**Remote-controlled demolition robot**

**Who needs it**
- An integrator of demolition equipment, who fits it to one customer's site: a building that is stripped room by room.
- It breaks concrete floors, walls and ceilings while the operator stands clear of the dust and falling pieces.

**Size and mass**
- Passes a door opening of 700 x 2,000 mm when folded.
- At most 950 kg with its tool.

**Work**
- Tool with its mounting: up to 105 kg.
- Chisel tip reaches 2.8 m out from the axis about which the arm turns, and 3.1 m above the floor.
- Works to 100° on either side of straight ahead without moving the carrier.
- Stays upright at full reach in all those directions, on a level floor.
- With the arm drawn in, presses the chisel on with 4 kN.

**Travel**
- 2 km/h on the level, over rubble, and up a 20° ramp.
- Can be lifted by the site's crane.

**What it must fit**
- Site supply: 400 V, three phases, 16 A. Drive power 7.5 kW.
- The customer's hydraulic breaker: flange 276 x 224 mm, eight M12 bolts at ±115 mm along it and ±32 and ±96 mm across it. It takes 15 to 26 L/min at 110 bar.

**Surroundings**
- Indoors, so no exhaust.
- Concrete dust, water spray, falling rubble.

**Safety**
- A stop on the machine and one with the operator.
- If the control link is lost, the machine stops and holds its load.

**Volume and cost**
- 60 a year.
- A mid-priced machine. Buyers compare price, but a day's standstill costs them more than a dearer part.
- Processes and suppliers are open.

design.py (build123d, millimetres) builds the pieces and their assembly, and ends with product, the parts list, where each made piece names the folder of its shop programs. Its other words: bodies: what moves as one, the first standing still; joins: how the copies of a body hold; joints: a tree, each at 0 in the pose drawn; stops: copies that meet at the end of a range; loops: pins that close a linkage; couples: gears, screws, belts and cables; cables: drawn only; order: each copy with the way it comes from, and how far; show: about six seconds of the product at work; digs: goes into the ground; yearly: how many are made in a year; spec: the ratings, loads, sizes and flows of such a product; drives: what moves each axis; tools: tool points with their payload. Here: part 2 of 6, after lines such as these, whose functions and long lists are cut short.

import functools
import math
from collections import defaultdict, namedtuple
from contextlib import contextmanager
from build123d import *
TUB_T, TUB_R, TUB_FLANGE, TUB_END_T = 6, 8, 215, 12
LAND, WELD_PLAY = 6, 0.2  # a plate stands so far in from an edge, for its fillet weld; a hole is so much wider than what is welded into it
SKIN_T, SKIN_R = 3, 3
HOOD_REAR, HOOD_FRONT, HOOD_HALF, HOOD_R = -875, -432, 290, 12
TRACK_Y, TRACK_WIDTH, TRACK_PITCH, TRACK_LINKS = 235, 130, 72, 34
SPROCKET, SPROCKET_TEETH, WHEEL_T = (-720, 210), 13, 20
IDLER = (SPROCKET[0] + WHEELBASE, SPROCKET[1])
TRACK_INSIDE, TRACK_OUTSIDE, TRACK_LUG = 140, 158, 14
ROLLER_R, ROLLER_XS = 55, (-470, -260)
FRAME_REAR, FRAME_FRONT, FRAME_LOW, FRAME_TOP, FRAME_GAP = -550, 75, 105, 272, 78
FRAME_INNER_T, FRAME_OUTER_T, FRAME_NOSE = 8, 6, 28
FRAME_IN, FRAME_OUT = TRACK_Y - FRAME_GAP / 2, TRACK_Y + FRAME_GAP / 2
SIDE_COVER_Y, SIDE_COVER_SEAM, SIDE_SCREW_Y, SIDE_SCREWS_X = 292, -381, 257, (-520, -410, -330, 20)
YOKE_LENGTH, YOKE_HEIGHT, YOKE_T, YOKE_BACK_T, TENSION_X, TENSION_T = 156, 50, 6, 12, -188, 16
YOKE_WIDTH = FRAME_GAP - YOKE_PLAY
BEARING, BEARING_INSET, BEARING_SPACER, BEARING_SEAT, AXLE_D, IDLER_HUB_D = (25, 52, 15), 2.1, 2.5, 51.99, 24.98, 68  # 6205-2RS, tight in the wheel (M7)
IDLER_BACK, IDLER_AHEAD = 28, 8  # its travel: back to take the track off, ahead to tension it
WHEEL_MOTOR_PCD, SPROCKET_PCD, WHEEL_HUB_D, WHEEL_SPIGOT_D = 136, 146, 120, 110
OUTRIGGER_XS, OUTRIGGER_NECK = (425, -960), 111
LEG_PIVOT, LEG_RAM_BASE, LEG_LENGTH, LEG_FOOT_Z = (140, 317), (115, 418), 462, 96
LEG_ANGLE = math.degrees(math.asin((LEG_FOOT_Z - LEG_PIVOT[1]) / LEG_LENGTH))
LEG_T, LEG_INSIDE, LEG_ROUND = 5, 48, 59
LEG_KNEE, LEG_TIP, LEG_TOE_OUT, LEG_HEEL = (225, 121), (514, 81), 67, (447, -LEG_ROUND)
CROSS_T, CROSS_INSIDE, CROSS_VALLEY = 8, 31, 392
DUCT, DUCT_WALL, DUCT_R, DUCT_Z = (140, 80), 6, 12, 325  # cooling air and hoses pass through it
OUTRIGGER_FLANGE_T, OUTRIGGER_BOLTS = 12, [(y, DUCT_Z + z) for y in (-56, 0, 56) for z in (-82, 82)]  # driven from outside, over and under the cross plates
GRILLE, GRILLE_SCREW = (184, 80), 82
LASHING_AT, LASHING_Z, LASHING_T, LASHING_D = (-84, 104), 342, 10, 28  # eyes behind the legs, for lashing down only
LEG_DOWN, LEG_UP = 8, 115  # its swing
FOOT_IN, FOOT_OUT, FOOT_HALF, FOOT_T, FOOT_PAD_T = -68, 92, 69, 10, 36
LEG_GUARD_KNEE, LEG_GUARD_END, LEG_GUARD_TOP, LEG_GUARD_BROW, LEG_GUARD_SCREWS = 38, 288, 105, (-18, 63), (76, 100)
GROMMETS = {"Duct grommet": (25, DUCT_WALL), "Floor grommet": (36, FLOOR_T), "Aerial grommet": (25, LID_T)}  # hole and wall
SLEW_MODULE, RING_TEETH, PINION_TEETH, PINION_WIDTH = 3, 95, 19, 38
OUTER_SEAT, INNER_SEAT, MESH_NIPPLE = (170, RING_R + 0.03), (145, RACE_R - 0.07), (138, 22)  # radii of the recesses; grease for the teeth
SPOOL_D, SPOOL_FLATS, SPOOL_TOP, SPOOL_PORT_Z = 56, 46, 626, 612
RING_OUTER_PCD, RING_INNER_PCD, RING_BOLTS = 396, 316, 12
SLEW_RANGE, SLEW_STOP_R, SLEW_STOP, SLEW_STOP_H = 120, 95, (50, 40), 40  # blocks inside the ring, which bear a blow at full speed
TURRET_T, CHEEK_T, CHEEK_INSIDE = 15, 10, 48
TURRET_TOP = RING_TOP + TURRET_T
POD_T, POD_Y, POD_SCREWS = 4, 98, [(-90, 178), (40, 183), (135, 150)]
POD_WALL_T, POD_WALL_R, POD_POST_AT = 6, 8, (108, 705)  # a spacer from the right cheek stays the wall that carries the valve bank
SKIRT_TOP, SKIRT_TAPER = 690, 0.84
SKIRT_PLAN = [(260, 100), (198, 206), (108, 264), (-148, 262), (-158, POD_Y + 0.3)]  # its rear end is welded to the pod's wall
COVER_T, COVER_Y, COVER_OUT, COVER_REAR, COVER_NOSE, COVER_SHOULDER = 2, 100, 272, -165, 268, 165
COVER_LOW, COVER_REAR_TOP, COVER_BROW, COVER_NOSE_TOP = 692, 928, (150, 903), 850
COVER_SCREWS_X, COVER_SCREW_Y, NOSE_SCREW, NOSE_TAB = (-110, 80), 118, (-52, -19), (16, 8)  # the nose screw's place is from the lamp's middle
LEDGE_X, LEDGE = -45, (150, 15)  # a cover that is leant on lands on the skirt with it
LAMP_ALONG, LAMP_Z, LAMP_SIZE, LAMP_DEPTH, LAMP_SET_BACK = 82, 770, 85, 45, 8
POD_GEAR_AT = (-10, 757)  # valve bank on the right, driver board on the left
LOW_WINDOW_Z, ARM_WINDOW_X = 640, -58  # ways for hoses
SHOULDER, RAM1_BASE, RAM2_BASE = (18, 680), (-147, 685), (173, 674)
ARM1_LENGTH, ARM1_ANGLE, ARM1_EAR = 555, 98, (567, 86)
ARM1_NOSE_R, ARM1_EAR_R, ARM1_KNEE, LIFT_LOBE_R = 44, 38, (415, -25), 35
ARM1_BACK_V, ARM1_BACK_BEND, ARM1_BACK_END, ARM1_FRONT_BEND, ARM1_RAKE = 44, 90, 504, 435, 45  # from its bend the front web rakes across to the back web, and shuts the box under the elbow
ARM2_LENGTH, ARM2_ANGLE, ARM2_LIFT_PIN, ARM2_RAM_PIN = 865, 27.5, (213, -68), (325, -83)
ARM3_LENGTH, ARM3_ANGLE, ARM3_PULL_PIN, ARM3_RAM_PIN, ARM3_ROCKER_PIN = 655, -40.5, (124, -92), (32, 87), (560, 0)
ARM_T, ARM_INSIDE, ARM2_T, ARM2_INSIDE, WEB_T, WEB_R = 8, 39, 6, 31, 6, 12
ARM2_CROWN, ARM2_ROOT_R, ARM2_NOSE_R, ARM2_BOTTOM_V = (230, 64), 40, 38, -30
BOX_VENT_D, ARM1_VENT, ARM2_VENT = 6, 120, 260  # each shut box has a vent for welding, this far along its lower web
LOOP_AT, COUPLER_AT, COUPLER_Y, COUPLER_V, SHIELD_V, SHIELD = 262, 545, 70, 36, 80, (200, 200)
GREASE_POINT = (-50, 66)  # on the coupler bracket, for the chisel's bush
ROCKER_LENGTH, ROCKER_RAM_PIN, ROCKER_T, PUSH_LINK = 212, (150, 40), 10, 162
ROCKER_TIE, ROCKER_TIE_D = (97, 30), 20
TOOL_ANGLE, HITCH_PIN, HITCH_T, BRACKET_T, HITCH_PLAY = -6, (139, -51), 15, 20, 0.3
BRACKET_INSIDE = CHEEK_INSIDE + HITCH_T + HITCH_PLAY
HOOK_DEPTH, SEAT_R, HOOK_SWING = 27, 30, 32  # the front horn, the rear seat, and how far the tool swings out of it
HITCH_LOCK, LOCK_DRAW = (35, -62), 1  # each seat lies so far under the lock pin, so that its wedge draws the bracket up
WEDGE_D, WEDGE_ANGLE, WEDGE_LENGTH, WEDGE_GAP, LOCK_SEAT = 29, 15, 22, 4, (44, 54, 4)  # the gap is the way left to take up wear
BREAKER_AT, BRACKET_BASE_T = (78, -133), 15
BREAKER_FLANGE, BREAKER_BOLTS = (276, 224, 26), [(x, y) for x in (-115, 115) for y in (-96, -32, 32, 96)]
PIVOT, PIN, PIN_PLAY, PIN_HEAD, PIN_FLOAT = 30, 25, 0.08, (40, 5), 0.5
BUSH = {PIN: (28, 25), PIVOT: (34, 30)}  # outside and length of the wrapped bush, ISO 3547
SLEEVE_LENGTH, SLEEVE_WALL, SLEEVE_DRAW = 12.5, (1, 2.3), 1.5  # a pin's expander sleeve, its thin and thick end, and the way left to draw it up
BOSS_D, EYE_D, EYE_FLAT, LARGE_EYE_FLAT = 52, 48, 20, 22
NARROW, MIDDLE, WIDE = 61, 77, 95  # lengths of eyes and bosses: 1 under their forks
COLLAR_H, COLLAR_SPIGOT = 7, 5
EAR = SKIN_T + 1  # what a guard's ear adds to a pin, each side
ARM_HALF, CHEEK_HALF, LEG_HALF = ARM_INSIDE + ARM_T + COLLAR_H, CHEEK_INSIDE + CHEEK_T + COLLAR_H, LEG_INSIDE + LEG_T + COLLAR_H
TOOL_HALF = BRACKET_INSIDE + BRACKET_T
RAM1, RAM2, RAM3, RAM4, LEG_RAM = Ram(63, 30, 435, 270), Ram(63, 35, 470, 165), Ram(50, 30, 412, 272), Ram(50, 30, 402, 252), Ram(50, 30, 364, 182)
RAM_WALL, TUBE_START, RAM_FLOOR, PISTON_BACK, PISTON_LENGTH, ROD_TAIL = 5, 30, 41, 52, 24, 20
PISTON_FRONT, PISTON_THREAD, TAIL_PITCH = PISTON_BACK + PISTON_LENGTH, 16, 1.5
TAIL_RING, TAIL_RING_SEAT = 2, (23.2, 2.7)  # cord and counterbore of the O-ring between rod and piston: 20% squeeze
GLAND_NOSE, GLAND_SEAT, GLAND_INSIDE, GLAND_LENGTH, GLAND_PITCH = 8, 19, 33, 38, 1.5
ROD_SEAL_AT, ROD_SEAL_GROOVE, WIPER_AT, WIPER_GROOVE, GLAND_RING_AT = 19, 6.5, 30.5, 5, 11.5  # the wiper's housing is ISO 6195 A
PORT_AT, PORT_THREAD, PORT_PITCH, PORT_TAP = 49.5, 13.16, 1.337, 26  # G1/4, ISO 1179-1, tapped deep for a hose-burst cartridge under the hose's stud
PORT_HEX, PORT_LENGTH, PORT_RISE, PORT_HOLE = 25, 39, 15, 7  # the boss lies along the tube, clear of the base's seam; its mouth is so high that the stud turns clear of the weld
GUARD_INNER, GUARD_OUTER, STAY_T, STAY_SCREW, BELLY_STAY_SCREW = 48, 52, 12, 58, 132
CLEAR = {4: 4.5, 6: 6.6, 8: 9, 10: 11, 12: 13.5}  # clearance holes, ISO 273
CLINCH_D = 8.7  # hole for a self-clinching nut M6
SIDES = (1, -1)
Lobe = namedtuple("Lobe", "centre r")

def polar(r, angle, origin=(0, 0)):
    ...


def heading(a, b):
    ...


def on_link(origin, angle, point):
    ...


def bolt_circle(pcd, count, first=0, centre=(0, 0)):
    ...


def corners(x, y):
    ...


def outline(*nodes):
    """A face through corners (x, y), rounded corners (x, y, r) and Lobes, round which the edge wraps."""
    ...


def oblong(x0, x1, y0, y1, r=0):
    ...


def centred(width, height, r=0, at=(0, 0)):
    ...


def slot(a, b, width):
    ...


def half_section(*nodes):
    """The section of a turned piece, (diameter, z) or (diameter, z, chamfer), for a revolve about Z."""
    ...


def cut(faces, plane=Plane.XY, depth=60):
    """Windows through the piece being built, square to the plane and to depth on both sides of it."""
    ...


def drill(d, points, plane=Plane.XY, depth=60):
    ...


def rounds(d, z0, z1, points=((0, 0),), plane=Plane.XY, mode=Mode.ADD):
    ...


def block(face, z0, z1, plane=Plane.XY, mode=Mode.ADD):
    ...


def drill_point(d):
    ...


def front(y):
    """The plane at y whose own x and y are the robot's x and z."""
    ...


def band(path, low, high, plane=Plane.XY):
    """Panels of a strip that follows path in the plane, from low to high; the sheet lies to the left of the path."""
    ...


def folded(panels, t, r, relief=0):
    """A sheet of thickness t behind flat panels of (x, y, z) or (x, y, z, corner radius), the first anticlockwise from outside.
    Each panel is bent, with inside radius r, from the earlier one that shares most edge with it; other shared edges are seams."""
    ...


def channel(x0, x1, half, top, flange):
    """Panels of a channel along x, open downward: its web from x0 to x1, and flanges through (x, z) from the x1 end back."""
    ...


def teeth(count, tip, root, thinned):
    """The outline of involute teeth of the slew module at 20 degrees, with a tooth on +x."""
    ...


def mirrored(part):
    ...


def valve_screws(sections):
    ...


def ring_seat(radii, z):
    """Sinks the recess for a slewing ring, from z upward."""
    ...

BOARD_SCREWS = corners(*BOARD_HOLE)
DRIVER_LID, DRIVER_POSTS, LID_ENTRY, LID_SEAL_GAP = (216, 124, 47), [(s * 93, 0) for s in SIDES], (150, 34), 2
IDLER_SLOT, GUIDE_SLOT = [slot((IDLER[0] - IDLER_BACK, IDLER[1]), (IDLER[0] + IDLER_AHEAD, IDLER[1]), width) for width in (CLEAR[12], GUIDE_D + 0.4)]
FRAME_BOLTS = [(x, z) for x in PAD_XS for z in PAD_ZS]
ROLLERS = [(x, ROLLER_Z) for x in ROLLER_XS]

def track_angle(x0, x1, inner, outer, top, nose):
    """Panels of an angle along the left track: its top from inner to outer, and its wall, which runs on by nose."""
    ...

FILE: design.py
def make_track_frame_left():
    with BuildPart() as frame:
        add(folded(track_angle(FRAME_REAR, FRAME_FRONT - FRAME_NOSE, FRAME_IN, FRAME_OUT + FRAME_OUTER_T, FRAME_TOP, FRAME_NOSE), FRAME_OUTER_T, TUB_R))
        cut([slot((IDLER[0] - IDLER_BACK - 132, TRACK_Y), (FRAME_FRONT, TRACK_Y), WHEEL_T + 6)], Plane.XY.offset(FRAME_TOP), 10)
        cut([IDLER_SLOT], front(FRAME_OUT), 10)
        cut([centred(72, 64, 10, (TENSION_X - TENSION_T - 38, IDLER[1]))], front(FRAME_OUT), 10)  # a spanner reaches the tension screw and its nut
        drill(CLEAR[12], ROLLERS, front(FRAME_OUT), 10)
        drill(26, FRAME_BOLTS, front(FRAME_OUT), 10)  # a socket reaches the frame bolts
        drill(6, [(x, SIDE_SCREW_Y) for x in SIDE_SCREWS_X], Plane.XY.offset(FRAME_TOP), 10)
    return frame.part


def make_track_frame_right():
    return mirrored(make_track_frame_left())


def make_track_end_plate():
    with BuildPart() as plate:
        extrude(oblong(0, SIDE_COVER_Y - FRAME_IN, FRAME_LOW, FRAME_TOP + 30, 4), FRAME_INNER_T)
    return plate.part


def side_cover(x0, x1, nose):
    with BuildPart() as cover:
        add(folded(track_angle(x0, x1, SIDE_SCREW_Y - 8, SIDE_COVER_Y, FRAME_TOP + SKIN_T, nose), SKIN_T, 5))
        drill(CLEAR[6], [(x, SIDE_SCREW_Y) for x in SIDE_SCREWS_X if x0 < x < x1], Plane.XY.offset(FRAME_TOP), 10)
        drill(26, [p for p in ROLLERS if x0 < p[0] < x1], front(SIDE_COVER_Y), 10)
    return cover.part


def make_side_cover_left():
    return side_cover(SIDE_COVER_SEAM + 2, FRAME_FRONT + 5 - FRAME_NOSE, FRAME_NOSE)


def make_side_cover_right():
    return mirrored(make_side_cover_left())


def make_service_cover_left():
    return side_cover(FRAME_REAR + 8, SIDE_COVER_SEAM - 2, 0)


def make_service_cover_right():
    return mirrored(make_service_cover_left())


def make_tension_plate():
    with BuildPart() as plate:
        extrude(oblong(-FRAME_GAP / 2, FRAME_GAP / 2, -26, 44), TENSION_T)
        drill(16, [(0, 0)])
    return plate.part


def make_yoke_arm():
    with BuildPart() as arm:
        extrude(outline((-YOKE_LENGTH, -YOKE_HEIGHT / 2), Lobe((0, 0), YOKE_HEIGHT / 2), (-YOKE_LENGTH, YOKE_HEIGHT / 2)), YOKE_T)
        drill(CLEAR[12], [(0, 0)])
    return arm.part


def make_yoke_back():
    with BuildPart() as back:
        extrude(centred(YOKE_WIDTH - 2, YOKE_HEIGHT + 2 * LAND, 3), YOKE_BACK_T)
    return back.part


def make_sprocket():
    root, tip = TRACK_INSIDE - 0.05, TRACK_OUTSIDE - 3
    tooth = outline(polar(root - 4, -6.4), (*polar(tip, -2.4), 4), (*polar(tip, 2.4), 4), polar(root - 4, 6.4))
    with BuildPart() as wheel:
        with BuildSketch():
            Circle(root)
            with PolarLocations(0, SPROCKET_TEETH, 180):
                add(tooth)
        extrude(amount=WHEEL_T)
        drill(WHEEL_HUB_D + 0.5, [(0, 0)])
        drill(CLEAR[10], bolt_circle(SPROCKET_PCD, 6))
        drill(32, bolt_circle(206, 6, 30))
    return wheel.part


def make_idler_disc():
    with BuildPart() as disc:
        rounds(2 * TRACK_INSIDE - 0.2, 0, WHEEL_T)
        drill(IDLER_HUB_D + WELD_PLAY, [(0, 0)])
        drill(56, bolt_circle(160, 6))
    return disc.part


ROLLER_WIDTH, IDLER_HUB, SEAT_DEPTH = FRAME_GAP - 1, YOKE_WIDTH - 2 * YOKE_T - 1, BEARING_INSET + BEARING[2]


def wheel(width, *rim):
    """A wheel or hub with a seat for a sealed ball bearing in each end."""
    bore = [(BEARING_SEAT, width, 0.8), (BEARING_SEAT, width - SEAT_DEPTH), (45, width - SEAT_DEPTH), (45, SEAT_DEPTH), (BEARING_SEAT, SEAT_DEPTH), (BEARING_SEAT, 0, 0.8)]
    with BuildPart() as part:
        revolve(half_section(*rim, *bore), Axis.Z)
    return part.part


def make_roller():
    d, tread, width = 2 * ROLLER_R - 0.2, 13, ROLLER_WIDTH
    return wheel(width, (d, 0, 1.5), (d, tread), (66, tread), (66, width - tread), (d, width - tread), (d, width, 1.5))


def make_idler_hub():
    return wheel(IDLER_HUB, (IDLER_HUB_D, 0, 0.5), (IDLER_HUB_D, IDLER_HUB, 0.5))


AXLE_TAP = 22  # depth of its M12 threads


def axle(length):
    with BuildPart() as shaft:
        revolve(half_section((12, 0), (AXLE_D, 0, 1), (AXLE_D, length, 1), (12, length), (12, length - AXLE_TAP), (10.25, length - AXLE_TAP), (10.25, AXLE_TAP), (12, AXLE_TAP)), Axis.Z)
    return shaft.part


def make_roller_axle():
    return axle(FRAME_GAP)


def make_idler_axle():
    return axle(YOKE_WIDTH - 2 * YOKE_T)


# ================================================================ pins, collars, bosses and eyes
PIN_TAP, NIPPLE_TAP, PIN_OUTLET = 18, 9, 3  # depths of the M10 and M8x1 threads, and the grease hole


def pin(d, half):
    """A headed pin for a fork 2 x half wide; grease goes in at the head and comes out in the middle.
    Its bolt drives a slit sleeve up the taper at its end, which locks it in the fork: only the bushes turn on it."""
    (head, thick), (thin, stout) = PIN_HEAD, SLEEVE_WALL
    shank, washer = d - PIN_PLAY, 2 * half + PIN_FLOAT
    neck, length = washer - SLEEVE_LENGTH - 1, washer - SLEEVE_DRAW
    taper = lambda z: d - 2 * (stout - (stout - thin) * (washer - z) / SLEEVE_LENGTH)
    with BuildPart() as part:
        revolve(half_section((8, -thick), (head, -thick, 1), (head, 0), (shank, 0), (shank, neck - 2), (taper(neck), neck), (taper(length), length), (10, length), (10, length - PIN_TAP), (8.5, length - PIN_TAP),
                             (8.5, length - PIN_TAP - 5), (0, length - PIN_TAP - 5 - drill_point(8.5)), (0, half + 3 + drill_point(7)), (7, half + 3), (7, NIPPLE_TAP - thick), (8, NIPPLE_TAP - thick)), Axis.Z)
        rounds(PIN_OUTLET, 0, d, [(0, half)], Plane.YZ, Mode.SUBTRACT)
    return part.part


PINS = {"Shoulder pin": (PIVOT, CHEEK_HALF), "Arm pin": (PIVOT, ARM_HALF), "Tool pin": (PIVOT, TOOL_HALF), "Leg pin": (PIVOT, LEG_HALF),
        "Foot pin": (PIN, LEG_HALF), "Lift pin": (PIVOT, ARM_HALF + EAR), "Guard pin": (PIN, ARM_HALF + EAR), "Wide guard pin": (PIN, ARM_HALF + 2 * EAR),
        "Cheek pin": (PIN, CHEEK_HALF), "Rocker pin": (PIN, CHEEK_HALF + EAR), "Hitch pin": (PIN, TOOL_HALF)}


def make_shoulder_pin():
    return pin(*PINS["Shoulder pin"])


def make_arm_pin():
    return pin(*PINS["Arm pin"])


def make_tool_pin():
    return pin(*PINS["Tool pin"])


def make_leg_pin():
    return pin(*PINS["Leg pin"])


def make_foot_pin():
    return pin(*PINS["Foot pin"])


def make_lift_pin():
    return pin(*PINS["Lift pin"])


def make_guard_pin():
    return pin(*PINS["Guard pin"])


def make_wide_guard_pin():
    return pin(*PINS["Wide guard pin"])


def make_cheek_pin():
    return pin(*PINS["Cheek pin"])


def make_rocker_pin():
    return pin(*PINS["Rocker pin"])


def make_hitch_pin():
    return pin(*PINS["Hitch pin"])


CLIP_AT, CLIP_T, CLIP_GROOVE = 2 * (CROSS_INSIDE + CROSS_T) + 0.4, 1.2, 23.9  # DIN 471, 25 x 1.2


def make_clip_pin():
    shank, end = PIN - PIN_PLAY, CLIP_AT + CLIP_T + 0.1
    with BuildPart() as part:
        revolve(half_section((0, -4), (34, -4, 1), (34, 0), (shank, 0), (shank, CLIP_AT), (CLIP_GROOVE, CLIP_AT), (CLIP_GROOVE, end), (shank, end), (shank, end + 3.5, 1), (0, end + 3.5)), Axis.Z)
    return part.part


WEDGE_AT, WEDGE_CAP, LOCK_TAIL = BRACKET_INSIDE + WEDGE_GAP, 4, 12
LOCK_SHOULDER, LOCK_NUT_AT = WEDGE_AT + WEDGE_LENGTH - 2 * WEDGE_GAP, WEDGE_AT + WEDGE_LENGTH + WEDGE_CAP
R_CLIP_HOLE, R_CLIP_AT = 3, LOCK_NUT_AT + 20  # for an R-clip DIN 11024
LOCK_END = R_CLIP_AT + 7


def wedge_d(along):
    return WEDGE_D + 2 * along * math.tan(math.radians(WEDGE_ANGLE))


def make_lock_pin():
    """Its head is one of the two round wedges; a nut on its M12 tail, at 40 N m, draws the other up, and an R-clip keeps the nut."""
    shank, back = PIN - PIN_PLAY, WEDGE_AT + WEDGE_LENGTH
    with BuildPart() as part:
        revolve(half_section((0, -LOCK_NUT_AT), (wedge_d(WEDGE_LENGTH), -LOCK_NUT_AT, 1), (wedge_d(WEDGE_LENGTH), -back), (WEDGE_D, -WEDGE_AT), (shank, -WEDGE_AT),
                             (shank, LOCK_SHOULDER, 2), (LOCK_TAIL, LOCK_SHOULDER), (LOCK_TAIL, LOCK_END, 1), (0, LOCK_END)), Axis.Z)
        drill(R_CLIP_HOLE, [(0, R_CLIP_AT)], Plane.YZ)
    return part.part


def make_lock_wedge():
    top = WEDGE_LENGTH + WEDGE_CAP
    with BuildPart() as wedge:
        revolve(half_section((PIN, 0, 0.5), (WEDGE_D, 0), (wedge_d(WEDGE_LENGTH), WEDGE_LENGTH), (wedge_d(WEDGE_LENGTH), top, 1), (CLEAR[12], top), (CLEAR[12], WEDGE_LENGTH - WEDGE_GAP), (PIN, WEDGE_LENGTH - WEDGE_GAP)), Axis.Z)
    return wedge.part


def make_lock_seat():
    """Welded into a bracket's cheek, whose inside is on z = 0."""
    (spigot, flange, height), bore = LOCK_SEAT, lambda z: wedge_d(z - WEDGE_GAP) + 2 * LOCK_DRAW
    with BuildPart() as seat:
        revolve(half_section((bore(0), 0), (spigot, 0, 0.5), (spigot, BRACKET_T), (flange, BRACKET_T), (flange, BRACKET_T + height, 1), (bore(BRACKET_T + height), BRACKET_T + height)), Axis.Z)
    return seat.part


def make_pin_washer():
    with BuildPart() as washer:
        revolve(half_section((CLEAR[10], 0), (PIN_HEAD[0], 0), (*PIN_HEAD, 1), (CLEAR[10], PIN_HEAD[1])), Axis.Z)
    return washer.part


def collar(d, height, spigot=COLLAR_SPIGOT):
    """Its spigot goes into the plate, below z = 0; it is bored in line with its partner after welding."""
    with BuildPart() as part:
        revolve(half_section((d, -spigot, 0.5), (d + 10, -spigot, 0.5), (d + 10, 0), (d + 25, 0), (d + 25, height, 1.5), (d, height, 0.8)), Axis.Z)
    return part.part


def collar_holes(d, points, plane=Plane.XY, depth=60):
    drill(d + 10 + WELD_PLAY, points, plane, depth)


def make_pivot_collar():
    return collar(PIVOT, COLLAR_H)


def make_pin_collar():
    return collar(PIN, COLLAR_H)


def make_lift_collar():
    return collar(PIVOT, ARM_HALF - ARM2_INSIDE - ARM2_T)


def make_tall_collar():
    return collar(PIN, ARM_HALF + EAR - ARM2_INSIDE - ARM2_T)


def make_rear_trunnion():
    return collar(PIVOT, TOOL_HALF - CHEEK_INSIDE - HITCH_T, HITCH_T)


def make_front_trunnion():
    return collar(PIN, TOOL_HALF - CHEEK_INSIDE - HITCH_T, HITCH_T)


def boss(outside, d, length, flat=None):
    """A tube for two bushes; an eye has a flat on +x where it is welded on."""
    bore = BUSH[d][0]
    with BuildPart() as part:
        revolve(half_section((bore, 0, 0.8), (outside, 0, 0.5), (outside, length, 0.5), (bore, length, 0.8)), Axis.Z)
        if flat:
            block(oblong(flat, outside, -outside, outside), 0, length, mode=Mode.SUBTRACT)
    return part.part


def make_wide_boss():
    return boss(BOSS_D, PIVOT, WIDE)


def make_middle_boss():
    return boss(BOSS_D, PIVOT, MIDDLE)


def make_rocker_boss():
    return boss(EYE_D, PIN, WIDE)


def make_narrow_eye():
    return boss(EYE_D, PIN, NARROW, EYE_FLAT)


def make_middle_eye():
    return boss(EYE_D, PIN, MIDDLE, EYE_FLAT)


def make_wide_eye():
    return boss(EYE_D, PIN, WIDE, EYE_FLAT)


LINK_RECESS_D, LINK_NIPPLE = 20, Plane((0, 3 - EYE_D / 2, WIDE / 2), z_dir=(0, -1, 0))


def make_link_eye():
    """A grease nipple sits in a recess in its front, and feeds the gap between the bushes."""
    with BuildPart() as eye:
        add(make_wide_eye())
        rounds(LINK_RECESS_D, 0, 5, plane=LINK_NIPPLE, mode=Mode.SUBTRACT)
        rounds(GREASE_NIPPLE_D, -10, 0, plane=LINK_NIPPLE, mode=Mode.SUBTRACT)
    return eye.part


def make_large_narrow_eye():
    return boss(BOSS_D, PIVOT, NARROW, LARGE_EYE_FLAT)


def make_large_middle_eye():
    return boss(BOSS_D, PIVOT, MIDDLE, LARGE_EYE_FLAT)


def make_large_wide_eye():
    return boss(BOSS_D, PIVOT, WIDE, LARGE_EYE_FLAT)


# ================================================================ cylinders; z is measured from the base pin, closed
def outside(ram):
    return ram.bore + 2 * RAM_WALL


def gland_at(ram):
    return PISTON_FRONT + ram.stroke


def is_large(ram):
    """The 56 kN cylinders have 30 mm pins, and the others 25."""
    return ram.bore == RAM1.bore


def eye_flat(ram):
    return LARGE_EYE_FLAT if is_large(ram) else EYE_FLAT


def ports(ram):
    """Place along the tube and angle round it of the base port and the rod-side port."""
    roll = LEG_PORT_ROLL if ram == LEG_RAM else LARGE_PORT_ROLL if is_large(ram) else SMALL_PORT_ROLL
    return [(PORT_AT, roll[0]), (gland_at(ram) + 4, -roll[1])]


LARGE_PORT_ROLL, SMALL_PORT_ROLL, LEG_PORT_ROLL = (50, 50), (40, 40), (45, 25)


def tube(ram):
    """It is bevelled through its wall for the base's weld, which the base's spigot backs."""
    end, thread, seat = gland_at(ram) + GLAND_INSIDE, ram.bore + 4, gland_at(ram) + GLAND_SEAT
    with BuildPart() as part:
        revolve(half_section((ram.bore, TUBE_START), (outside(ram), TUBE_START, RAM_WALL - 0.5), (outside(ram), end), (thread, end), (thread, seat + 3), (thread + 0.4, seat + 3),
                             (thread + 0.4, seat - 1), (ram.bore + 1.4, seat - 1), (ram.bore, seat - 3)), Axis.Z)
        for z, angle in ports(ram):
            rounds(6, 0, ram.bore, plane=Plane((0, 0, z), z_dir=(*polar(1, 180 + angle), 0)), mode=Mode.SUBTRACT)
    return part.part


def rod(ram):
    """Chromed; its tail is M20x1.5 for the piston and its lock nut."""
    end = ram.closed - eye_flat(ram)
    with BuildPart() as part:
        revolve(half_section((0, RAM_FLOOR), (ROD_TAIL, RAM_FLOOR, 1), (ROD_TAIL, PISTON_FRONT), (ram.rod, PISTON_FRONT, 1), (ram.rod, end, 4), (0, end)), Axis.Z)
    return part.part


def ram_base(ram):
    """Its back is flat, so that the eye is welded on along both flanks and across both ends."""
    with BuildPart() as part:
        revolve(half_section((0, eye_flat(ram)), (outside(ram), eye_flat(ram), 1), (outside(ram), TUBE_START, 2), (ram.bore - 0.2, TUBE_START), (ram.bore - 0.2, RAM_FLOOR, 0.8), (0, RAM_FLOOR)), Axis.Z)
    return part.part


PISTON_SEAL = (5.5, 4.2)  # depth and width of the groove, ISO 7425-1


def piston(ram):
    """It is screwed onto the rod against its shoulder, over an O-ring."""
    d, groove, a = ram.bore - 0.1, ram.bore - 2 * PISTON_SEAL[0], (PISTON_LENGTH - PISTON_SEAL[1]) / 2
    seat, floor, pilot = TAIL_RING_SEAT[0], PISTON_LENGTH - TAIL_RING_SEAT[1], ROD_TAIL + 0.05
    with BuildPart() as part:
        revolve(half_section((ROD_TAIL, 0), (d, 0, 1), (d, a), (groove, a), (groove, PISTON_LENGTH - a), (d, PISTON_LENGTH - a), (d, PISTON_LENGTH, 1),
                             (seat, PISTON_LENGTH, 0.4), (seat, floor), (pilot, floor), (pilot, PISTON_THREAD), (ROD_TAIL, PISTON_THREAD)), Axis.Z)
        rounds(4, 0, 4, bolt_circle(ram.bore - 10, 2), mode=Mode.SUBTRACT)  # for a pin spanner
    return part.part


def gland(ram):
    """From its nose: O-ring seat, thread and flange outside; rod seal and wiper inside."""
    seat, ring, thread, bore = ram.bore - 0.06, ram.bore - 4.8, ram.bore + 4, ram.rod + 0.1
    seal, wiper = ROD_SEAL_AT + ROD_SEAL_GROOVE, WIPER_AT + WIPER_GROOVE
    with BuildPart() as part:
        revolve(half_section((bore, 0, 0.5), (ram.bore - 8, 0, 0.5), (ram.bore - 8, GLAND_NOSE), (seat, GLAND_NOSE, 0.8), (seat, GLAND_RING_AT), (ring, GLAND_RING_AT), (ring, GLAND_RING_AT + 4),
                             (seat, GLAND_RING_AT + 4), (seat, GLAND_SEAT), (thread, GLAND_SEAT, 1), (thread, GLAND_INSIDE - 3), (thread - 2.4, GLAND_INSIDE - 3), (thread - 2.4, GLAND_INSIDE),
                             (outside(ram), GLAND_INSIDE), (outside(ram), GLAND_LENGTH, 1), (ram.rod + 6, GLAND_LENGTH), (ram.rod + 6, wiper), (ram.rod + 8, wiper), (ram.rod + 8, WIPER_AT),
                             (bore, WIPER_AT), (bore, seal), (ram.rod + 8, seal), (ram.rod + 8, ROD_SEAL_AT), (bore, ROD_SEAL_AT)), Axis.Z)
        rounds(4, GLAND_LENGTH - 3, GLAND_LENGTH, bolt_circle(ram.bore - 2, 2), mode=Mode.SUBTRACT)  # for a pin spanner
    return part.part


def make_tube_one():
    return tube(RAM1)


def make_rod_one():
    return rod(RAM1)


def make_tube_two():
    return tube(RAM2)


def make_rod_two():
    return rod(RAM2)


def make_tube_three():
    return tube(RAM3)


def make_rod_three():
    return rod(RAM3)


def make_tube_four():
    return tube(RAM4)


def make_rod_four():
    return rod(RAM4)


def make_leg_tube():
    return tube(LEG_RAM)


def make_leg_rod():
    return rod(LEG_RAM)


def make_large_base():
    return ram_base(RAM1)


def make_large_piston():
    return piston(RAM1)


def make_gland_one():
    """Cylinder 1 holds the arm by pulling, so its rod is slim."""
    return gland(RAM1)


def make_large_gland():
    return gland(RAM2)


def make_small_base():
    return ram_base(RAM3)


def make_small_piston():
    return piston(RAM3)


def make_small_gland():
    return gland(RAM3)


PORT_CORE, PORT_FLOOR = 11.8, 7.5


def make_port_boss():
    """Its mouth is at the top, and the flat that lies on the tube on +x."""
    thread_end = PORT_LENGTH - PORT_TAP
    with BuildPart() as port:
        extrude(Pos(PORT_RISE - PORT_HEX / 2, 0) * Rot(0, 0, 30) * hexagon(PORT_HEX), PORT_LENGTH)
        revolve(half_section((0, PORT_LENGTH), (PORT_THREAD, PORT_LENGTH), (PORT_THREAD, thread_end), (PORT_CORE, thread_end), (PORT_CORE, PORT_FLOOR), (0, PORT_FLOOR - drill_point(PORT_CORE))), Axis.Z, mode=Mode.SUBTRACT)
        rounds(6, 0, PORT_RISE, [(0, PORT_HOLE)], Plane.YZ, Mode.SUBTRACT)
    return port.part


# ================================================================ cylinder guards; x runs from the guard's own pin along the cylinder
def stay(height, eye, screw=STAY_SCREW):
    """Welded on an eye, it reaches over the cylinder's end and carries a guard"""
    under = outside(RAM1) / 2 + 2
    with BuildPart() as part:
        extrude(outline((8, 12), (20, under, 4), (screw + 10, under), (screw + 10, height), (0, height, 14), (-16, 10)), STAY_T)
        drill(eye, [(0, 0)])
        drill(6, [(screw, STAY_T / 2)], front(height), 20)
    return part.part


def make_base_stay():
    return stay(GUARD_OUTER, EYE_D)


def make_rod_stay():
    return stay(GUARD_INNER, EYE_D)


def make_lift_stay():
    return stay(GUARD_OUTER, BOSS_D)


def make_belly_stay():
    """It stands on the tube, clear of cylinder 2 when the arm is folded"""
    with BuildPart() as part:
        extrude(oblong(BELLY_STAY_SCREW - 12, BELLY_STAY_SCREW + 12, outside(RAM3) / 2, GUARD_OUTER), STAY_T)
        drill(6, [(BELLY_STAY_SCREW, STAY_T / 2)], front(GUARD_OUTER), 30)
    return part.part


def guard(x0, x1, half, under, flange, screw=STAY_SCREW, pinned=PIN, slit=None):
    """From slit on, a slot passes the other half's stay or screw when the cylinder is closed"""
    with BuildPart() as part:
        add(folded(channel(x0, x1, half, under + SKIN_T, flange), SKIN_T, SKIN_R))
        if screw:
            drill(CLEAR[6], [(screw, 0)], Plane.XY.offset(under), 10)
        if pinned:
            drill(pinned + 0.5, [(0, 0)], front(0), 100)
        if slit:
            cut([oblong(slit, x1 + 10, -8, 8, 3)], Plane.XY.offset(under), 10)
    return part.part


INNER_HALF, OUTER_HALF = ARM_HALF + EAR - 0.5, ARM_HALF + 2 * EAR - 0.5
GUARD_EAR = [(60, -8, 30), (12, -24, 20), (-24, -24, 23), (-24, 16, 22)]


def short_of_stay(ram, screw=STAY_SCREW):
    return ram.closed - screw - 16


def make_lift_base_guard():
    return guard(40, 265, OUTER_HALF, GUARD_OUTER, [(265, 0, 5), (130, 0, 40), (40, 32, 5)], pinned=False)


def make_lift_rod_guard():
    """It hangs on the lift pin and slides between the base guard and a port's boss. Its open end is lengthened, so that cylinder 3 folds into it"""
    flange = [(395, 26, 3), (360, 0, 10), (220, 0, 60), (20, -27, 30), (-27, -27, 26), (-27, 27, 26), (25, 27, 40), (65, 15, 60), (145, 15, 40)]
    return guard(190, 395, INNER_HALF, GUARD_INNER, flange, None, PIVOT)


def make_belly_base_guard():
    return guard(116, 345, OUTER_HALF, GUARD_OUTER, [(345, -8, 5), *GUARD_EAR], BELLY_STAY_SCREW)


def make_belly_rod_guard():
    return guard(30, 360, INNER_HALF, GUARD_INNER, [(360, -8, 5), *GUARD_EAR], slit=short_of_stay(RAM3, BELLY_STAY_SCREW))


def make_top_base_guard():
    return guard(25, 320, 51, GUARD_OUTER, [(320, -8, 5), (75, -8, 30), (25, 34, 3)], pinned=False)


def make_top_rod_guard():
    return guard(46, 354, 47, GUARD_INNER, [(354, 24, 3), (318, -8, 10), (90, -8, 30), (46, 24, 3)], pinned=False, slit=short_of_stay(RAM4))


def make_base_yoke():
    return guard(25, 72, INNER_HALF, GUARD_OUTER + SKIN_T, [(72, 36, 10), (14, -24, 22), (-34, -24, 22), (-16, 24, 20)])


def make_rod_yoke():
    return guard(46, 75, CHEEK_HALF + EAR - 0.5, GUARD_INNER + SKIN_T, [(75, 30, 10), (12, -24, 22), (-34, -24, 22), (-16, 22, 20), (46, 36, 4)])


# ================================================================ legs
def duct_section(inset=0):
    return centred(DUCT[0] - 2 * inset, DUCT[1] - 2 * inset, DUCT_R - inset, (0, DUCT_Z))


DUCT_LENGTH, DUCT_WAY = OUTRIGGER_NECK + CROSS_INSIDE, (15, 32)
LEG_PIVOTS, LEG_RAM_BASES = [[(s * p[0], p[1]) for s in SIDES] for p in (LEG_PIVOT, LEG_RAM_BASE)]

def make_outrigger_duct():
    with BuildPart() as duct:
        extrude(duct_section(), DUCT_LENGTH)
        block(duct_section(DUCT_WALL), 0, DUCT_LENGTH, mode=Mode.SUBTRACT)
        drill(GROMMETS["Duct grommet"][0], [(y, OUTRIGGER_NECK + x) for x, y in corners(*DUCT_WAY)], front(DUCT_Z + DUCT[1] / 2), 10)  # leg hoses
    return duct.part


def make_outrigger_flange():
    with BuildPart() as flange:
        extrude(centred(210, 200, 15, (0, DUCT_Z)), OUTRIGGER_FLANGE_T)
        cut([duct_section(DUCT_WALL)])
        drill(CLEAR[12], OUTRIGGER_BOLTS)
    return flange.part


def make_lashing_eye():
    with BuildPart() as eye:
        extrude(outline((-OUTRIGGER_NECK, DUCT[0] / 2), (-58, DUCT[0] / 2), Lobe(LASHING_AT, 26), (-OUTRIGGER_NECK, LASHING_AT[1])), LASHING_T)
        drill(LASHING_D, [LASHING_AT])
    return eye.part


def cross_plate(outer):
    (left, right), (ram_left, ram_right) = LEG_PIVOTS, LEG_RAM_BASES
    with BuildPart() as plate:
        extrude(outline(Lobe(left, 45), Lobe(ram_left, 27), (72, CROSS_VALLEY, 12), (-72, CROSS_VALLEY, 12), Lobe(ram_right, 27), Lobe(right, 45)), CROSS_T)
        drill(BOSS_D + WELD_PLAY, LEG_PIVOTS)
        drill(PIN, LEG_RAM_BASES)
        if outer:
            cut([slot((-30, DUCT_Z), (30, DUCT_Z), 60)])
            drill(6, [(s * GRILLE_SCREW, DUCT_Z) for s in SIDES])
        else:
            cut([duct_section(-WELD_PLAY / 2)])
    return plate.part


def make_inner_cross_plate():
    return cross_plate(outer=False)


def make_outer_cross_plate():
    return cross_plate(outer=True)


def make_grille():
    reach = (GRILLE[0] - GRILLE[1]) / 2
    with BuildPart() as grille:
        extrude(slot((-reach, 0), (reach, 0), GRILLE[1]), SKIN_T)
        cut([centred(11, 11, 1.5, (16 * i, 16 * j - 24)) for i in range(-3, 4) for j in range(4) if abs(i) < 3 or 0 < j < 3])
        drill(CLEAR[6], [(s * GRILLE_SCREW, 0) for s in SIDES])
    return grille.part


# The toe is cut back so far that the foot lies flat with the leg right down; a foot that is dragged inward can tip no further than on to the toe
LEG_TOE = on_link((LEG_LENGTH, 0), LEG_DOWN - LEG_ANGLE, (LEG_TOE_OUT, FOOT_PAD_T + FOOT_T - LEG_FOOT_Z))


def make_leg_left():
    """The leg is too deep for the brake as one channel: two angles are welded along its back"""
    half, r = LEG_INSIDE + LEG_T, LEG_ROUND - 0.5
    top = [(LEG_KNEE[0], 0, LEG_KNEE[1]), (LEG_TIP[0], 0, LEG_TIP[1]), (LEG_TIP[0], half, LEG_TIP[1]), (LEG_KNEE[0], half, LEG_KNEE[1])]
    side = [LEG_KNEE, LEG_TIP, (*LEG_TOE, 5), (*LEG_HEEL, 10), (-LEG_ROUND, -LEG_ROUND, r), (-LEG_ROUND, 45, r)]
    with BuildPart() as leg:
        add(folded([top, [(p[0], half, *p[1:]) for p in side]], LEG_T, LEG_T))
        collar_holes(PIVOT, [(0, 0)], front(0))
        collar_holes(PIN, [(LEG_LENGTH, 0)], front(0))
    return leg.part


def make_leg_right():
    return mirrored(make_leg_left())


def make_leg_web():
    with BuildPart() as web:
        extrude(oblong(65, LEG_HEEL[0] - 32, -LEG_INSIDE, LEG_INSIDE), LEG_T)
    return web.part


def leg_guard(side):
    """One of the two angles that are welded into a guard"""
    y, seam, (brow_x, brow_z) = side * (LEG_INSIDE + LEG_T + EAR), -20, LEG_GUARD_BROW
    low, high = sorted((y, seam))
    top = [(LEG_GUARD_KNEE, low, LEG_GUARD_TOP), (LEG_GUARD_END, low, LEG_GUARD_TOP), (LEG_GUARD_END, high, LEG_GUARD_TOP), (LEG_GUARD_KNEE, high, LEG_GUARD_TOP)]
    flange = [(LEG_GUARD_KNEE, LEG_GUARD_TOP), (LEG_GUARD_END, LEG_GUARD_TOP), (LEG_GUARD_END, 82, 5), (75, -22, 30), (-27, -20, 15), (-58, 33, 8), LEG_GUARD_BROW]
    with BuildPart() as part:
        add(folded([top, [(brow_x, low, brow_z), top[0], top[3], (brow_x, high, brow_z)], [(p[0], y, *p[1:]) for p in flange]], SKIN_T, SKIN_R))
        if side > 0:
            drill(CLEAR[6], [(x, 0) for x in LEG_GUARD_SCREWS], Plane.XY.offset(LEG_GUARD_TOP), 10)
    return part.part


def make_leg_guard():
    return leg_guard(1)


def make_leg_guard_side():
    return leg_guard(-1)


def make_leg_stay():
    a, b = LEG_GUARD_SCREWS[0] - 10, LEG_GUARD_SCREWS[1] + 10
    low, top = outside(LEG_RAM) / 2, LEG_GUARD_TOP - SKIN_T
    with BuildPart() as part:
        extrude(oblong(a, b, low, top), STAY_T)
        cut([centred(20, 24, 6, ((a + b) / 2, top - 34))])  # the tapped holes end above it
        drill(6, [(x, STAY_T / 2) for x in LEG_GUARD_SCREWS], front(top), 14)
        rounds(5, 0, 18, [(x, STAY_T / 2) for x in LEG_GUARD_SCREWS], front(top), Mode.SUBTRACT)
    return part.part


def make_foot_plate():
    with BuildPart() as plate:
        extrude(oblong(FOOT_IN, FOOT_OUT, -FOOT_HALF, FOOT_HALF, 4), FOOT_T)
    return plate.part


def make_foot_lug():
    low = FOOT_PAD_T + FOOT_T - LEG_FOOT_Z
    with BuildPart() as lug:
        extrude(outline((-32, low), (40, low), Lobe((0, 0), 27)), ARM_T)
        drill(PIN + 0.4, [(0, 0)])
    return lug.part


FOOT_PAD = [(FOOT_IN + 2, FOOT_PAD_T), (FOOT_IN + 2, 22), (FOOT_IN + 45, 0), (FOOT_OUT - 2, 0), (FOOT_OUT - 2, FOOT_PAD_T)]


def make_foot_pad():
    with BuildPart() as pad:
        extrude(outline(*FOOT_PAD), 2 * FOOT_HALF - 4)
    return pad.part


# ================================================================ slew and turret
PINION_BORE, PINION_SPLINE, PINION_BACKLASH = 26, (32, 6), 0.2  # splined 6 x 26 x 32, ISO 14


def splines(play=0):
    """Three bars across the axis, which are six splines."""
    return [Rot(0, 0, 60 * k) * centred(PINION_SPLINE[0] - 10 * play, PINION_SPLINE[1] - play) for k in range(3)]


def make_slew_pinion():
    r = SLEW_MODULE * PINION_TEETH / 2
    with BuildPart() as pinion:
        extrude(teeth(PINION_TEETH, r + SLEW_MODULE, r - 1.25 * SLEW_MODULE, PINION_BACKLASH), PINION_WIDTH, dir=(0, 0, 1))
        drill(PINION_BORE, [(0, 0)])
        for bar in splines():
            cut([bar])
    return pinion.part


def make_slew_stop():
    with BuildPart() as stop:
        extrude(centred(*SLEW_STOP), SLEW_STOP_H)
    return stop.part


def spool_section(play=0):
    return Face(Wire.make_circle((SPOOL_D + play) / 2)).intersect(centred(2 * SPOOL_D, SPOOL_FLATS + play)).faces()[0]


def turret_base_blank():
    """The rotary union's spool fills its one opening, and is turned by its flats."""
    with BuildPart() as base:
        extrude(outline(*[(x, s * y, 25) for s in SIDES for x, y in [(245, 80), (110, 200), (-110, 200), (-240, 80)][::s]]), TURRET_T)
        cut([spool_section(0.8)])
        drill(CLEAR[12], bolt_circle(RING_INNER_PCD, RING_BOLTS))
        drill(8, [(x, s * y) for x, y in POD_SCREWS for s in SIDES])
    return base.part


def make_turret_base():
    with BuildPart() as base:
        add(turret_base_blank())
        ring_seat(INNER_SEAT, 0)
        drill(8, [MESH_NIPPLE])  # M8x1
    return base.part


def make_turret_cheek():
    with BuildPart() as cheek:
        extrude(outline((-200, TURRET_TOP), (215, TURRET_TOP), Lobe(RAM2_BASE, 38), Lobe(SHOULDER, 52), Lobe(RAM1_BASE, 36)), CHEEK_T)
        collar_holes(PIVOT, [SHOULDER, RAM1_BASE, RAM2_BASE])
        cut([centred(76, 52, 15, (100, LOW_WINDOW_Z - 10)), centred(72, 42, 10, (ARM_WINDOW_X, LOW_WINDOW_Z - 16))])  # hoses
        drill(8, [POD_POST_AT])
    return cheek.part


SKIRT_FOOT = [(20 + (x - 20) * SKIRT_TAPER, COVER_Y + (y - COVER_Y) * SKIRT_TAPER) for x, y in SKIRT_PLAN]
POD_TOP = TURRET_TOP + POD_T
COVER_SLOPE = heading((COVER_REAR, COVER_REAR_TOP), COVER_BROW)
COVER_ROOF = Plane((COVER_REAR, 0, COVER_REAR_TOP), (1, 0, 0), (0, 0, 1)).rotated((0, -COVER_SLOPE, 0))
LAMP_HEADING = heading((COVER_NOSE, COVER_Y), (COVER_SHOULDER, COVER_OUT))
LAMP_FACE = Plane((*polar(LAMP_ALONG, LAMP_HEADING, (COVER_NOSE, COVER_Y)), LAMP_Z), (*polar(1, LAMP_HEADING), 0), (*polar(1, LAMP_HEADING - 90), 0))
ROOF_SCREWS = [(x - COVER_REAR, COVER_SCREW_Y) for x in COVER_SCREWS_X]


def make_pod_floor():
    (x0, _), *middle, (x1, _) = SKIRT_FOOT
    with BuildPart() as floor:
        extrude(outline((x0 + 12, POD_Y - POD_WALL_T - 3), *[(x + math.copysign(4, x), y + 4, 10) for x, y in middle], (x1 - 5, POD_Y - POD_WALL_T - 3)), POD_T)
        drill(24, [p for p in bolt_circle(RING_INNER_PCD, RING_BOLTS) if p[1] > POD_Y])  # clear of the ring's bolts
        drill(CLEAR[8], POD_SCREWS)
    return floor.part


def make_skirt_left():
    panels = [[(*a, POD_TOP), (*b, POD_TOP), (*d, SKIRT_TOP), (*c, SKIRT_TOP)] for a, b, c, d in zip(SKIRT_FOOT, SKIRT_FOOT[1:], SKIRT_PLAN, SKIRT_PLAN[1:])]
    with BuildPart() as skirt:
        add(folded(panels, SKIN_T, HOOD_R, relief=1))
    return skirt.part


def make_skirt_right():
    return mirrored(make_skirt_left())


def pod_wall(valves):
    """The wall between the arm and a cover, with a lip for the cover's roof."""
    y, x0, x1 = POD_Y - POD_WALL_T, 20, COVER_SCREWS_X[1] + 25 - COVER_REAR
    a, b, c, d = [tuple(COVER_ROOF.from_local_coords(p)) for p in ((x0, y, 0.2), (x1, y, 0.2), (x1, COVER_SCREW_Y + 14, 0.2), (x0, COVER_SCREW_Y + 14, 0.2))]
    rim = [(b[0], b[2] - 25), (COVER_NOSE - 45, COVER_NOSE_TOP - 15, 20), (COVER_NOSE - 45, POD_TOP), (SKIRT_FOOT[-1][0], POD_TOP), (SKIRT_PLAN[-1][0], SKIRT_TOP, 20), (SKIRT_PLAN[-1][0], a[2] - 25, 5), (a[0], a[2] - 25)]
    with BuildPart() as wall:
        add(folded([[a, b, c, d], [a, b, *[(p[0], y, *p[1:]) for p in rim]]], POD_WALL_T, POD_WALL_R))
        cut([centred(124, 66, 20, (92, LOW_WINDOW_Z))] + [centred(76, 86, 10, (ARM_WINDOW_X, LOW_WINDOW_Z + 5))] * valves, front(y), 10)  # hoses
        drill(CLINCH_D, ROOF_SCREWS, COVER_ROOF, 10)
        gear = Plane((POD_GEAR_AT[0], y, POD_GEAR_AT[1]), (1, 0, 0), (0, -1, 0))
        drill(*((CLEAR[8], valve_screws(5)) if valves else (4, BOARD_SCREWS + DRIVER_POSTS)), gear, 10)
        if valves:
            drill(CLEAR[8], [POD_POST_AT], front(y), 10)
    return wall.part


def make_pod_wall_left():
    return pod_wall(valves=False)


def make_pod_wall_right():
    return mirrored(pod_wall(valves=True))


LAMP_SCREWS = [(0, s * 20) for s in SIDES]


def make_lamp_post():
    with BuildPart() as post:
        extrude(outline((-22, POD_TOP - LAMP_Z), (22, POD_TOP - LAMP_Z), (22, 35, 8), (-22, 35, 8)), POD_T)
        drill(CLEAR[6], LAMP_SCREWS)
    return post.part


def make_nose_tab():
    """It stands on the skirt's rim, and takes the screw in the cover's nose."""
    half, low = NOSE_TAB[0] / 2, SKIRT_TOP + 1 - LAMP_Z - NOSE_SCREW[1]
    with BuildPart() as tab:
        extrude(outline((-half, low), (half, low), (half, 10, 4), (-half, 10, 4)), NOSE_TAB[1])
        drill(6, [(0, 0)])
    return tab.part


@functools.cache
def cover_form():
    """The room that a turret cover encloses: its plan, cut off by the roof's curve."""
    plan = outline((COVER_NOSE, COVER_Y, 12), (COVER_SHOULDER, COVER_OUT, 110), (COVER_REAR, COVER_OUT, 32), (COVER_REAR, COVER_Y))
    roof = outline((COVER_REAR, COVER_LOW), (COVER_NOSE, COVER_LOW), (COVER_NOSE, COVER_NOSE_TOP), (*COVER_BROW, 200), (COVER_REAR, COVER_REAR_TOP))
    return Solid.extrude(plan, (0, 0, 1000)).intersect(Solid.extrude(front(0) * roof, (0, 300, 0))).solids()[0]


def make_cover_wall_left():
    with BuildPart() as wall:
        for face in cover_form().faces():
            if abs(face.normal_at().Z) < 1e-3:
                if face.normal_at().Y < -0.999:  # toward the arm only a return is left
                    face = split(face, Plane.YZ.offset(COVER_NOSE - 55), mode=Mode.PRIVATE).face()
                add(Solid.thicken(face, -COVER_T))
        cut([slot((-40, z), (40, z), 14) for z in (-47.5, -28.5, -9.5, 9.5, 28.5, 47.5)], LAMP_FACE, 8)
        drill(CLEAR[6], [NOSE_SCREW], LAMP_FACE, 4)
    return wall.part


def make_cover_wall_right():
    return mirrored(make_cover_wall_left())


def make_cover_ledge():
    with BuildPart() as ledge:
        extrude(centred(*LEDGE), SKIN_T)
    return ledge.part


def make_cover_roof_left():
    with BuildPart() as roof:
        for face in cover_form().faces():
            if face.normal_at().Z > 0.5:
                add(Solid.thicken(face.translate(COVER_ROOF.z_dir * 0.2), COVER_T))
        drill(CLEAR[6], ROOF_SCREWS, COVER_ROOF, 10)
    return roof.part


def make_cover_roof_right():
    return mirrored(make_cover_roof_left())


# ================================================================ arm
def web(path, half, vent=None):
    """A plate between two side plates, along path as seen from the right."""
    with BuildPart() as part:
        panels = band(path, -half, half, Plane.XZ)
        if len(panels) > 1:
            add(folded(panels, WEB_T, WEB_R))
        else:
            block(outline(*path, *[polar(WEB_T, heading(*path) + 90, p) for p in path[::-1]]), -half, half, Plane.XZ)
        if vent:
            (u, v), slope = path[0], heading(*path[:2])
            drill(BOX_VENT_D, [(vent, 0)], Plane(Pos(u, 0, v) * Rot(0, -slope, 0)), 4 * WEB_T)
    return part.part


def onto_boss(start, centre, side):
    """Where a web from start comes to lie on the boss at centre. It ends there and is welded across, so that the box twists as a shut tube right into the boss"""
    r = BOSS_D / 2 + WEB_T
    return polar(r, heading(centre, start) + side * math.degrees(math.acos(r / math.dist(start, centre))), centre)


def make_arm_one_side():
    with BuildPart() as side:
        extrude(outline(Lobe((0, 6), 44), (ARM1_KNEE[0], ARM1_KNEE[1] - LAND, 400), Lobe((ARM1_LENGTH, 0), ARM1_NOSE_R), Lobe(ARM1_EAR, ARM1_EAR_R), (440, 50, 90)), ARM_T)
        drill(BOSS_D + WELD_PLAY, [(0, 0)])
        collar_holes(PIVOT, [(ARM1_LENGTH, 0), ARM1_EAR])
    return side.part


def make_arm_one_front():
    bend, rake = (ARM1_FRONT_BEND, ARM1_KNEE[1]), math.radians(ARM1_RAKE)
    rise = ARM1_BACK_V - WEB_T - WEB_T * math.cos(rake) - bend[1]
    return web([onto_boss(bend, (0, 0), -1), bend, polar(rise / math.sin(rake), ARM1_RAKE, bend)], ARM_INSIDE, ARM1_VENT)


def make_arm_one_back():
    bend = (ARM1_BACK_BEND, ARM1_BACK_V)
    return web([(ARM1_BACK_END, ARM1_BACK_V), bend, onto_boss(bend, (0, 0), 1)], ARM_INSIDE)


def make_arm_two_side():
    with BuildPart() as side:
        extrude(outline(Lobe((0, 0), ARM2_ROOT_R), (130, -40, 80), Lobe(ARM2_LIFT_PIN, LIFT_LOBE_R), Lobe(ARM2_RAM_PIN, 33), (405, -36, 50), Lobe((ARM2_LENGTH, 0), ARM2_NOSE_R), (*ARM2_CROWN, 400)), ARM2_T)
        drill(BOSS_D + WELD_PLAY, [(0, 0), (ARM2_LENGTH, 0)])
        collar_holes(PIVOT, [ARM2_LIFT_PIN])
        collar_holes(PIN, [ARM2_RAM_PIN])
    return side.part


ARM2_RIDGE = (ARM2_CROWN[0], ARM2_CROWN[1] - LAND)
ARM2_TOP = [onto_boss(ARM2_RIDGE, (ARM2_LENGTH, 0), -1), ARM2_RIDGE, onto_boss(ARM2_RIDGE, (0, 0), 1)]


def arm_two_top(u):
    (u0, v0), (u1, v1) = ARM2_TOP[:2]
    return v0 + (v1 - v0) * (u - u0) / (u1 - u0)


def make_arm_two_top():
    return web(ARM2_TOP, ARM2_INSIDE)


def make_arm_two_bottom():
    """Its inner edges meet the bosses, which leaves a groove for each weld"""
    start = math.sqrt((BOSS_D / 2) ** 2 - (ARM2_BOTTOM_V + WEB_T) ** 2)
    return web([(start, ARM2_BOTTOM_V), (ARM2_LENGTH - start, ARM2_BOTTOM_V)], ARM2_INSIDE, ARM2_VENT)


def make_hose_loop():
    with BuildPart() as loop:
        extrude(outline((0, -42), (62, -42, 26), (62, 52, 26), (0, 52), (0, 42), (52, 42, 16), (52, -32, 16), (0, -32)), STAY_T)
    return loop.part


def make_coupler_bracket():
    half, seat = ARM2_INSIDE + ARM2_T + WELD_PLAY / 2, arm_two_top(COUPLER_AT) + LAND + 0.5
    with BuildPart() as bracket:
        extrude(outline(*[(s * y, *rest) for s in SIDES for y, *rest in [(half, seat), (half, 10), (94, 10, 20), (94, SHIELD_V)][::s]]), ARM_T)
        drill(22, [(s * COUPLER_Y, COUPLER_V) for s in SIDES])  # M22x1.5
        drill(8, [GREASE_POINT])  # M8x1
    return bracket.part


def make_shield_rib():
    a, b = COUPLER_AT + ARM_T, COUPLER_AT + 150
    with BuildPart() as rib:
        extrude(outline((a, arm_two_top(a)), (b, arm_two_top(b)), (b, SHIELD_V), (a, SHIELD_V)), ARM_T)
    return rib.part


def make_coupler_shield():
    with BuildPart() as shield:
        extrude(centred(*SHIELD, 15), WEB_T)
    return shield.part


def make_arm_three_side():
    with BuildPart() as side:
        extrude(outline(Lobe((0, 0), 44), Lobe(ARM3_PULL_PIN, 36), (195, -41, 60), (ARM3_ROCKER_PIN[0], -41), Lobe((ARM3_LENGTH, 0), 37), (ARM3_ROCKER_PIN[0], 44), (105, 44, 60), Lobe(ARM3_RAM_PIN, 34)), ARM_T)
        collar_holes(PIVOT, [(0, 0)])
        collar_holes(PIN, [ARM3_PULL_PIN, ARM3_RAM_PIN])
        drill(EYE_D + WELD_PLAY, [ARM3_ROCKER_PIN])
        drill(BOSS_D + WELD_PLAY, [(ARM3_LENGTH, 0)])
    return side.part


def make_arm_three_doubler():
    with BuildPart() as doubler:
        extrude(outline(Lobe((0, 0), 39), Lobe(ARM3_RAM_PIN, 30)), POD_T)
        drill(PIVOT + 25.6, [(0, 0)])
        drill(PIN + 25.6, [ARM3_RAM_PIN])
    return doubler.part


def make_arm_three_top():
    return web([(ARM3_ROCKER_PIN[0], 38), (70, 38)], ARM_INSIDE)


def make_arm_three_bottom():
    return web([(72, 20), (160, -35), (ARM3_LENGTH - 45, -34)], ARM_INSIDE)


def make_rocker():
    with BuildPart() as rocker:
        extrude(outline(Lobe((0, 0), 35), (114, 32, 62), Lobe((ROCKER_LENGTH, 0), 33), (166, 80, 90), (22, 80, 85)), ROCKER_T)
        collar_holes(PIN, [(0, 0), ROCKER_RAM_PIN, (ROCKER_LENGTH, 0)])
    return rocker.part


def make_rocker_tie():
    with BuildPart() as tie:
        rounds(ROCKER_TIE_D, 0, 2 * CHEEK_INSIDE)
    return tie.part


PUSH_BAR = (60, 25)


def make_push_bar():
    with BuildPart() as bar:
        extrude(centred(*PUSH_BAR), PUSH_LINK - 2 * EYE_FLAT)
    return bar.part


def make_hitch_cheek():
    with BuildPart() as cheek:
        extrude(outline(Lobe((0, 0), 37), Lobe(HITCH_LOCK, 27), Lobe(HITCH_PIN, 35)), HITCH_T)
        collar_holes(PIVOT, [(0, 0)])
        collar_holes(PIN, [HITCH_PIN])
        drill(PIN, [HITCH_LOCK])
    return cheek.part


def make_hitch_tie():
    with BuildPart() as tie:
        extrude(centred(30, 2 * CHEEK_INSIDE), STAY_T)
    return tie.part


HITCH_SLOPE, HITCH_SPAN = heading((0, 0), HITCH_PIN), math.hypot(*HITCH_PIN)


LOCK_SEAT_AT = (HITCH_LOCK[0], HITCH_LOCK[1] - LOCK_DRAW)


def make_bracket_cheek():
    """Its front horn hooks over the hitch's front trunnion, and the rear trunnion swings down into its seat. The wedges draw the hook's throat and the seat's floor tight."""
    low, floor, throat = BREAKER_AT[1] + BRACKET_BASE_T, -(PIVOT + 25) / 2, HITCH_SPAN + (PIN + 25) / 2
    hook, front_edge = (PIN + 25) / 2 + HITCH_PLAY, throat + HOOK_DEPTH
    on_line = lambda u, v, *r: (*on_link((0, 0), HITCH_SLOPE, (u, v)), *r)
    mouth = [on_line(HITCH_SPAN - 16, 42, 6), on_line(HITCH_SPAN - 20, hook + 3), on_line(HITCH_SPAN - 10, hook), on_line(throat, hook, hook - 0.01), on_line(throat, -hook, hook - 0.01),
             on_line(HITCH_SPAN - 40, -hook, 15), on_line(92, -29, 15), on_line(55, -9, 20), on_line(20, floor, 20), on_line(-SEAT_R, floor, SEAT_R), on_line(-SEAT_R, 24), on_line(-SEAT_R - 4, 36, 3)]
    with BuildPart() as cheek:
        extrude(outline((-24, low), (186, low), on_line(front_edge, 0, 60), on_line(front_edge - 6, hook + HOOK_DEPTH - 3, 42), *mouth, (-54, 22, 30), (-56, -50, 80)), BRACKET_T)
        cut([centred(44, 24, 10, (55, low))])  # lets dust out
        drill(LOCK_SEAT[0] + WELD_PLAY, [LOCK_SEAT_AT])
    return cheek.part


def make_bracket_base():
    with BuildPart() as base:
        extrude(centred(BREAKER_FLANGE[0] - 10, BREAKER_FLANGE[1], 10), BRACKET_BASE_T)
        drill(CLEAR[12], BREAKER_BOLTS)
    return base.part


# ================================================================ standard parts
HEX = {8: (13, 5.3), 10: (16, 6.4), 12: (18, 7.5), 16: (24, 10)}  # across flats and head height, ISO 4017
BUTTON = {4: (7.6, 2.2, 2.5), 6: (10.5, 3.3, 4), 8: (14, 4.4, 5)}  # head, height and socket, ISO 7380
SOCKET = {6: (10, 5), 8: (13, 6), 10: (16, 8), 12: (18, 10)}  # head and socket, ISO 4762


def hexagon(flats):
    return outline(*bolt_circle(flats / math.cos(math.radians(30)), 6))


def shank(d, length):
    return Solid.revolve(half_section((0, 0), (d, 0), (d, -length, 0.6), (0, -length)), 360, Axis.Z)


def make_bolt(d, length):
    flats, height = HEX[d]
    with BuildPart() as bolt:
        extrude(hexagon(flats), height)
        add(shank(d, length))
    return bolt.part
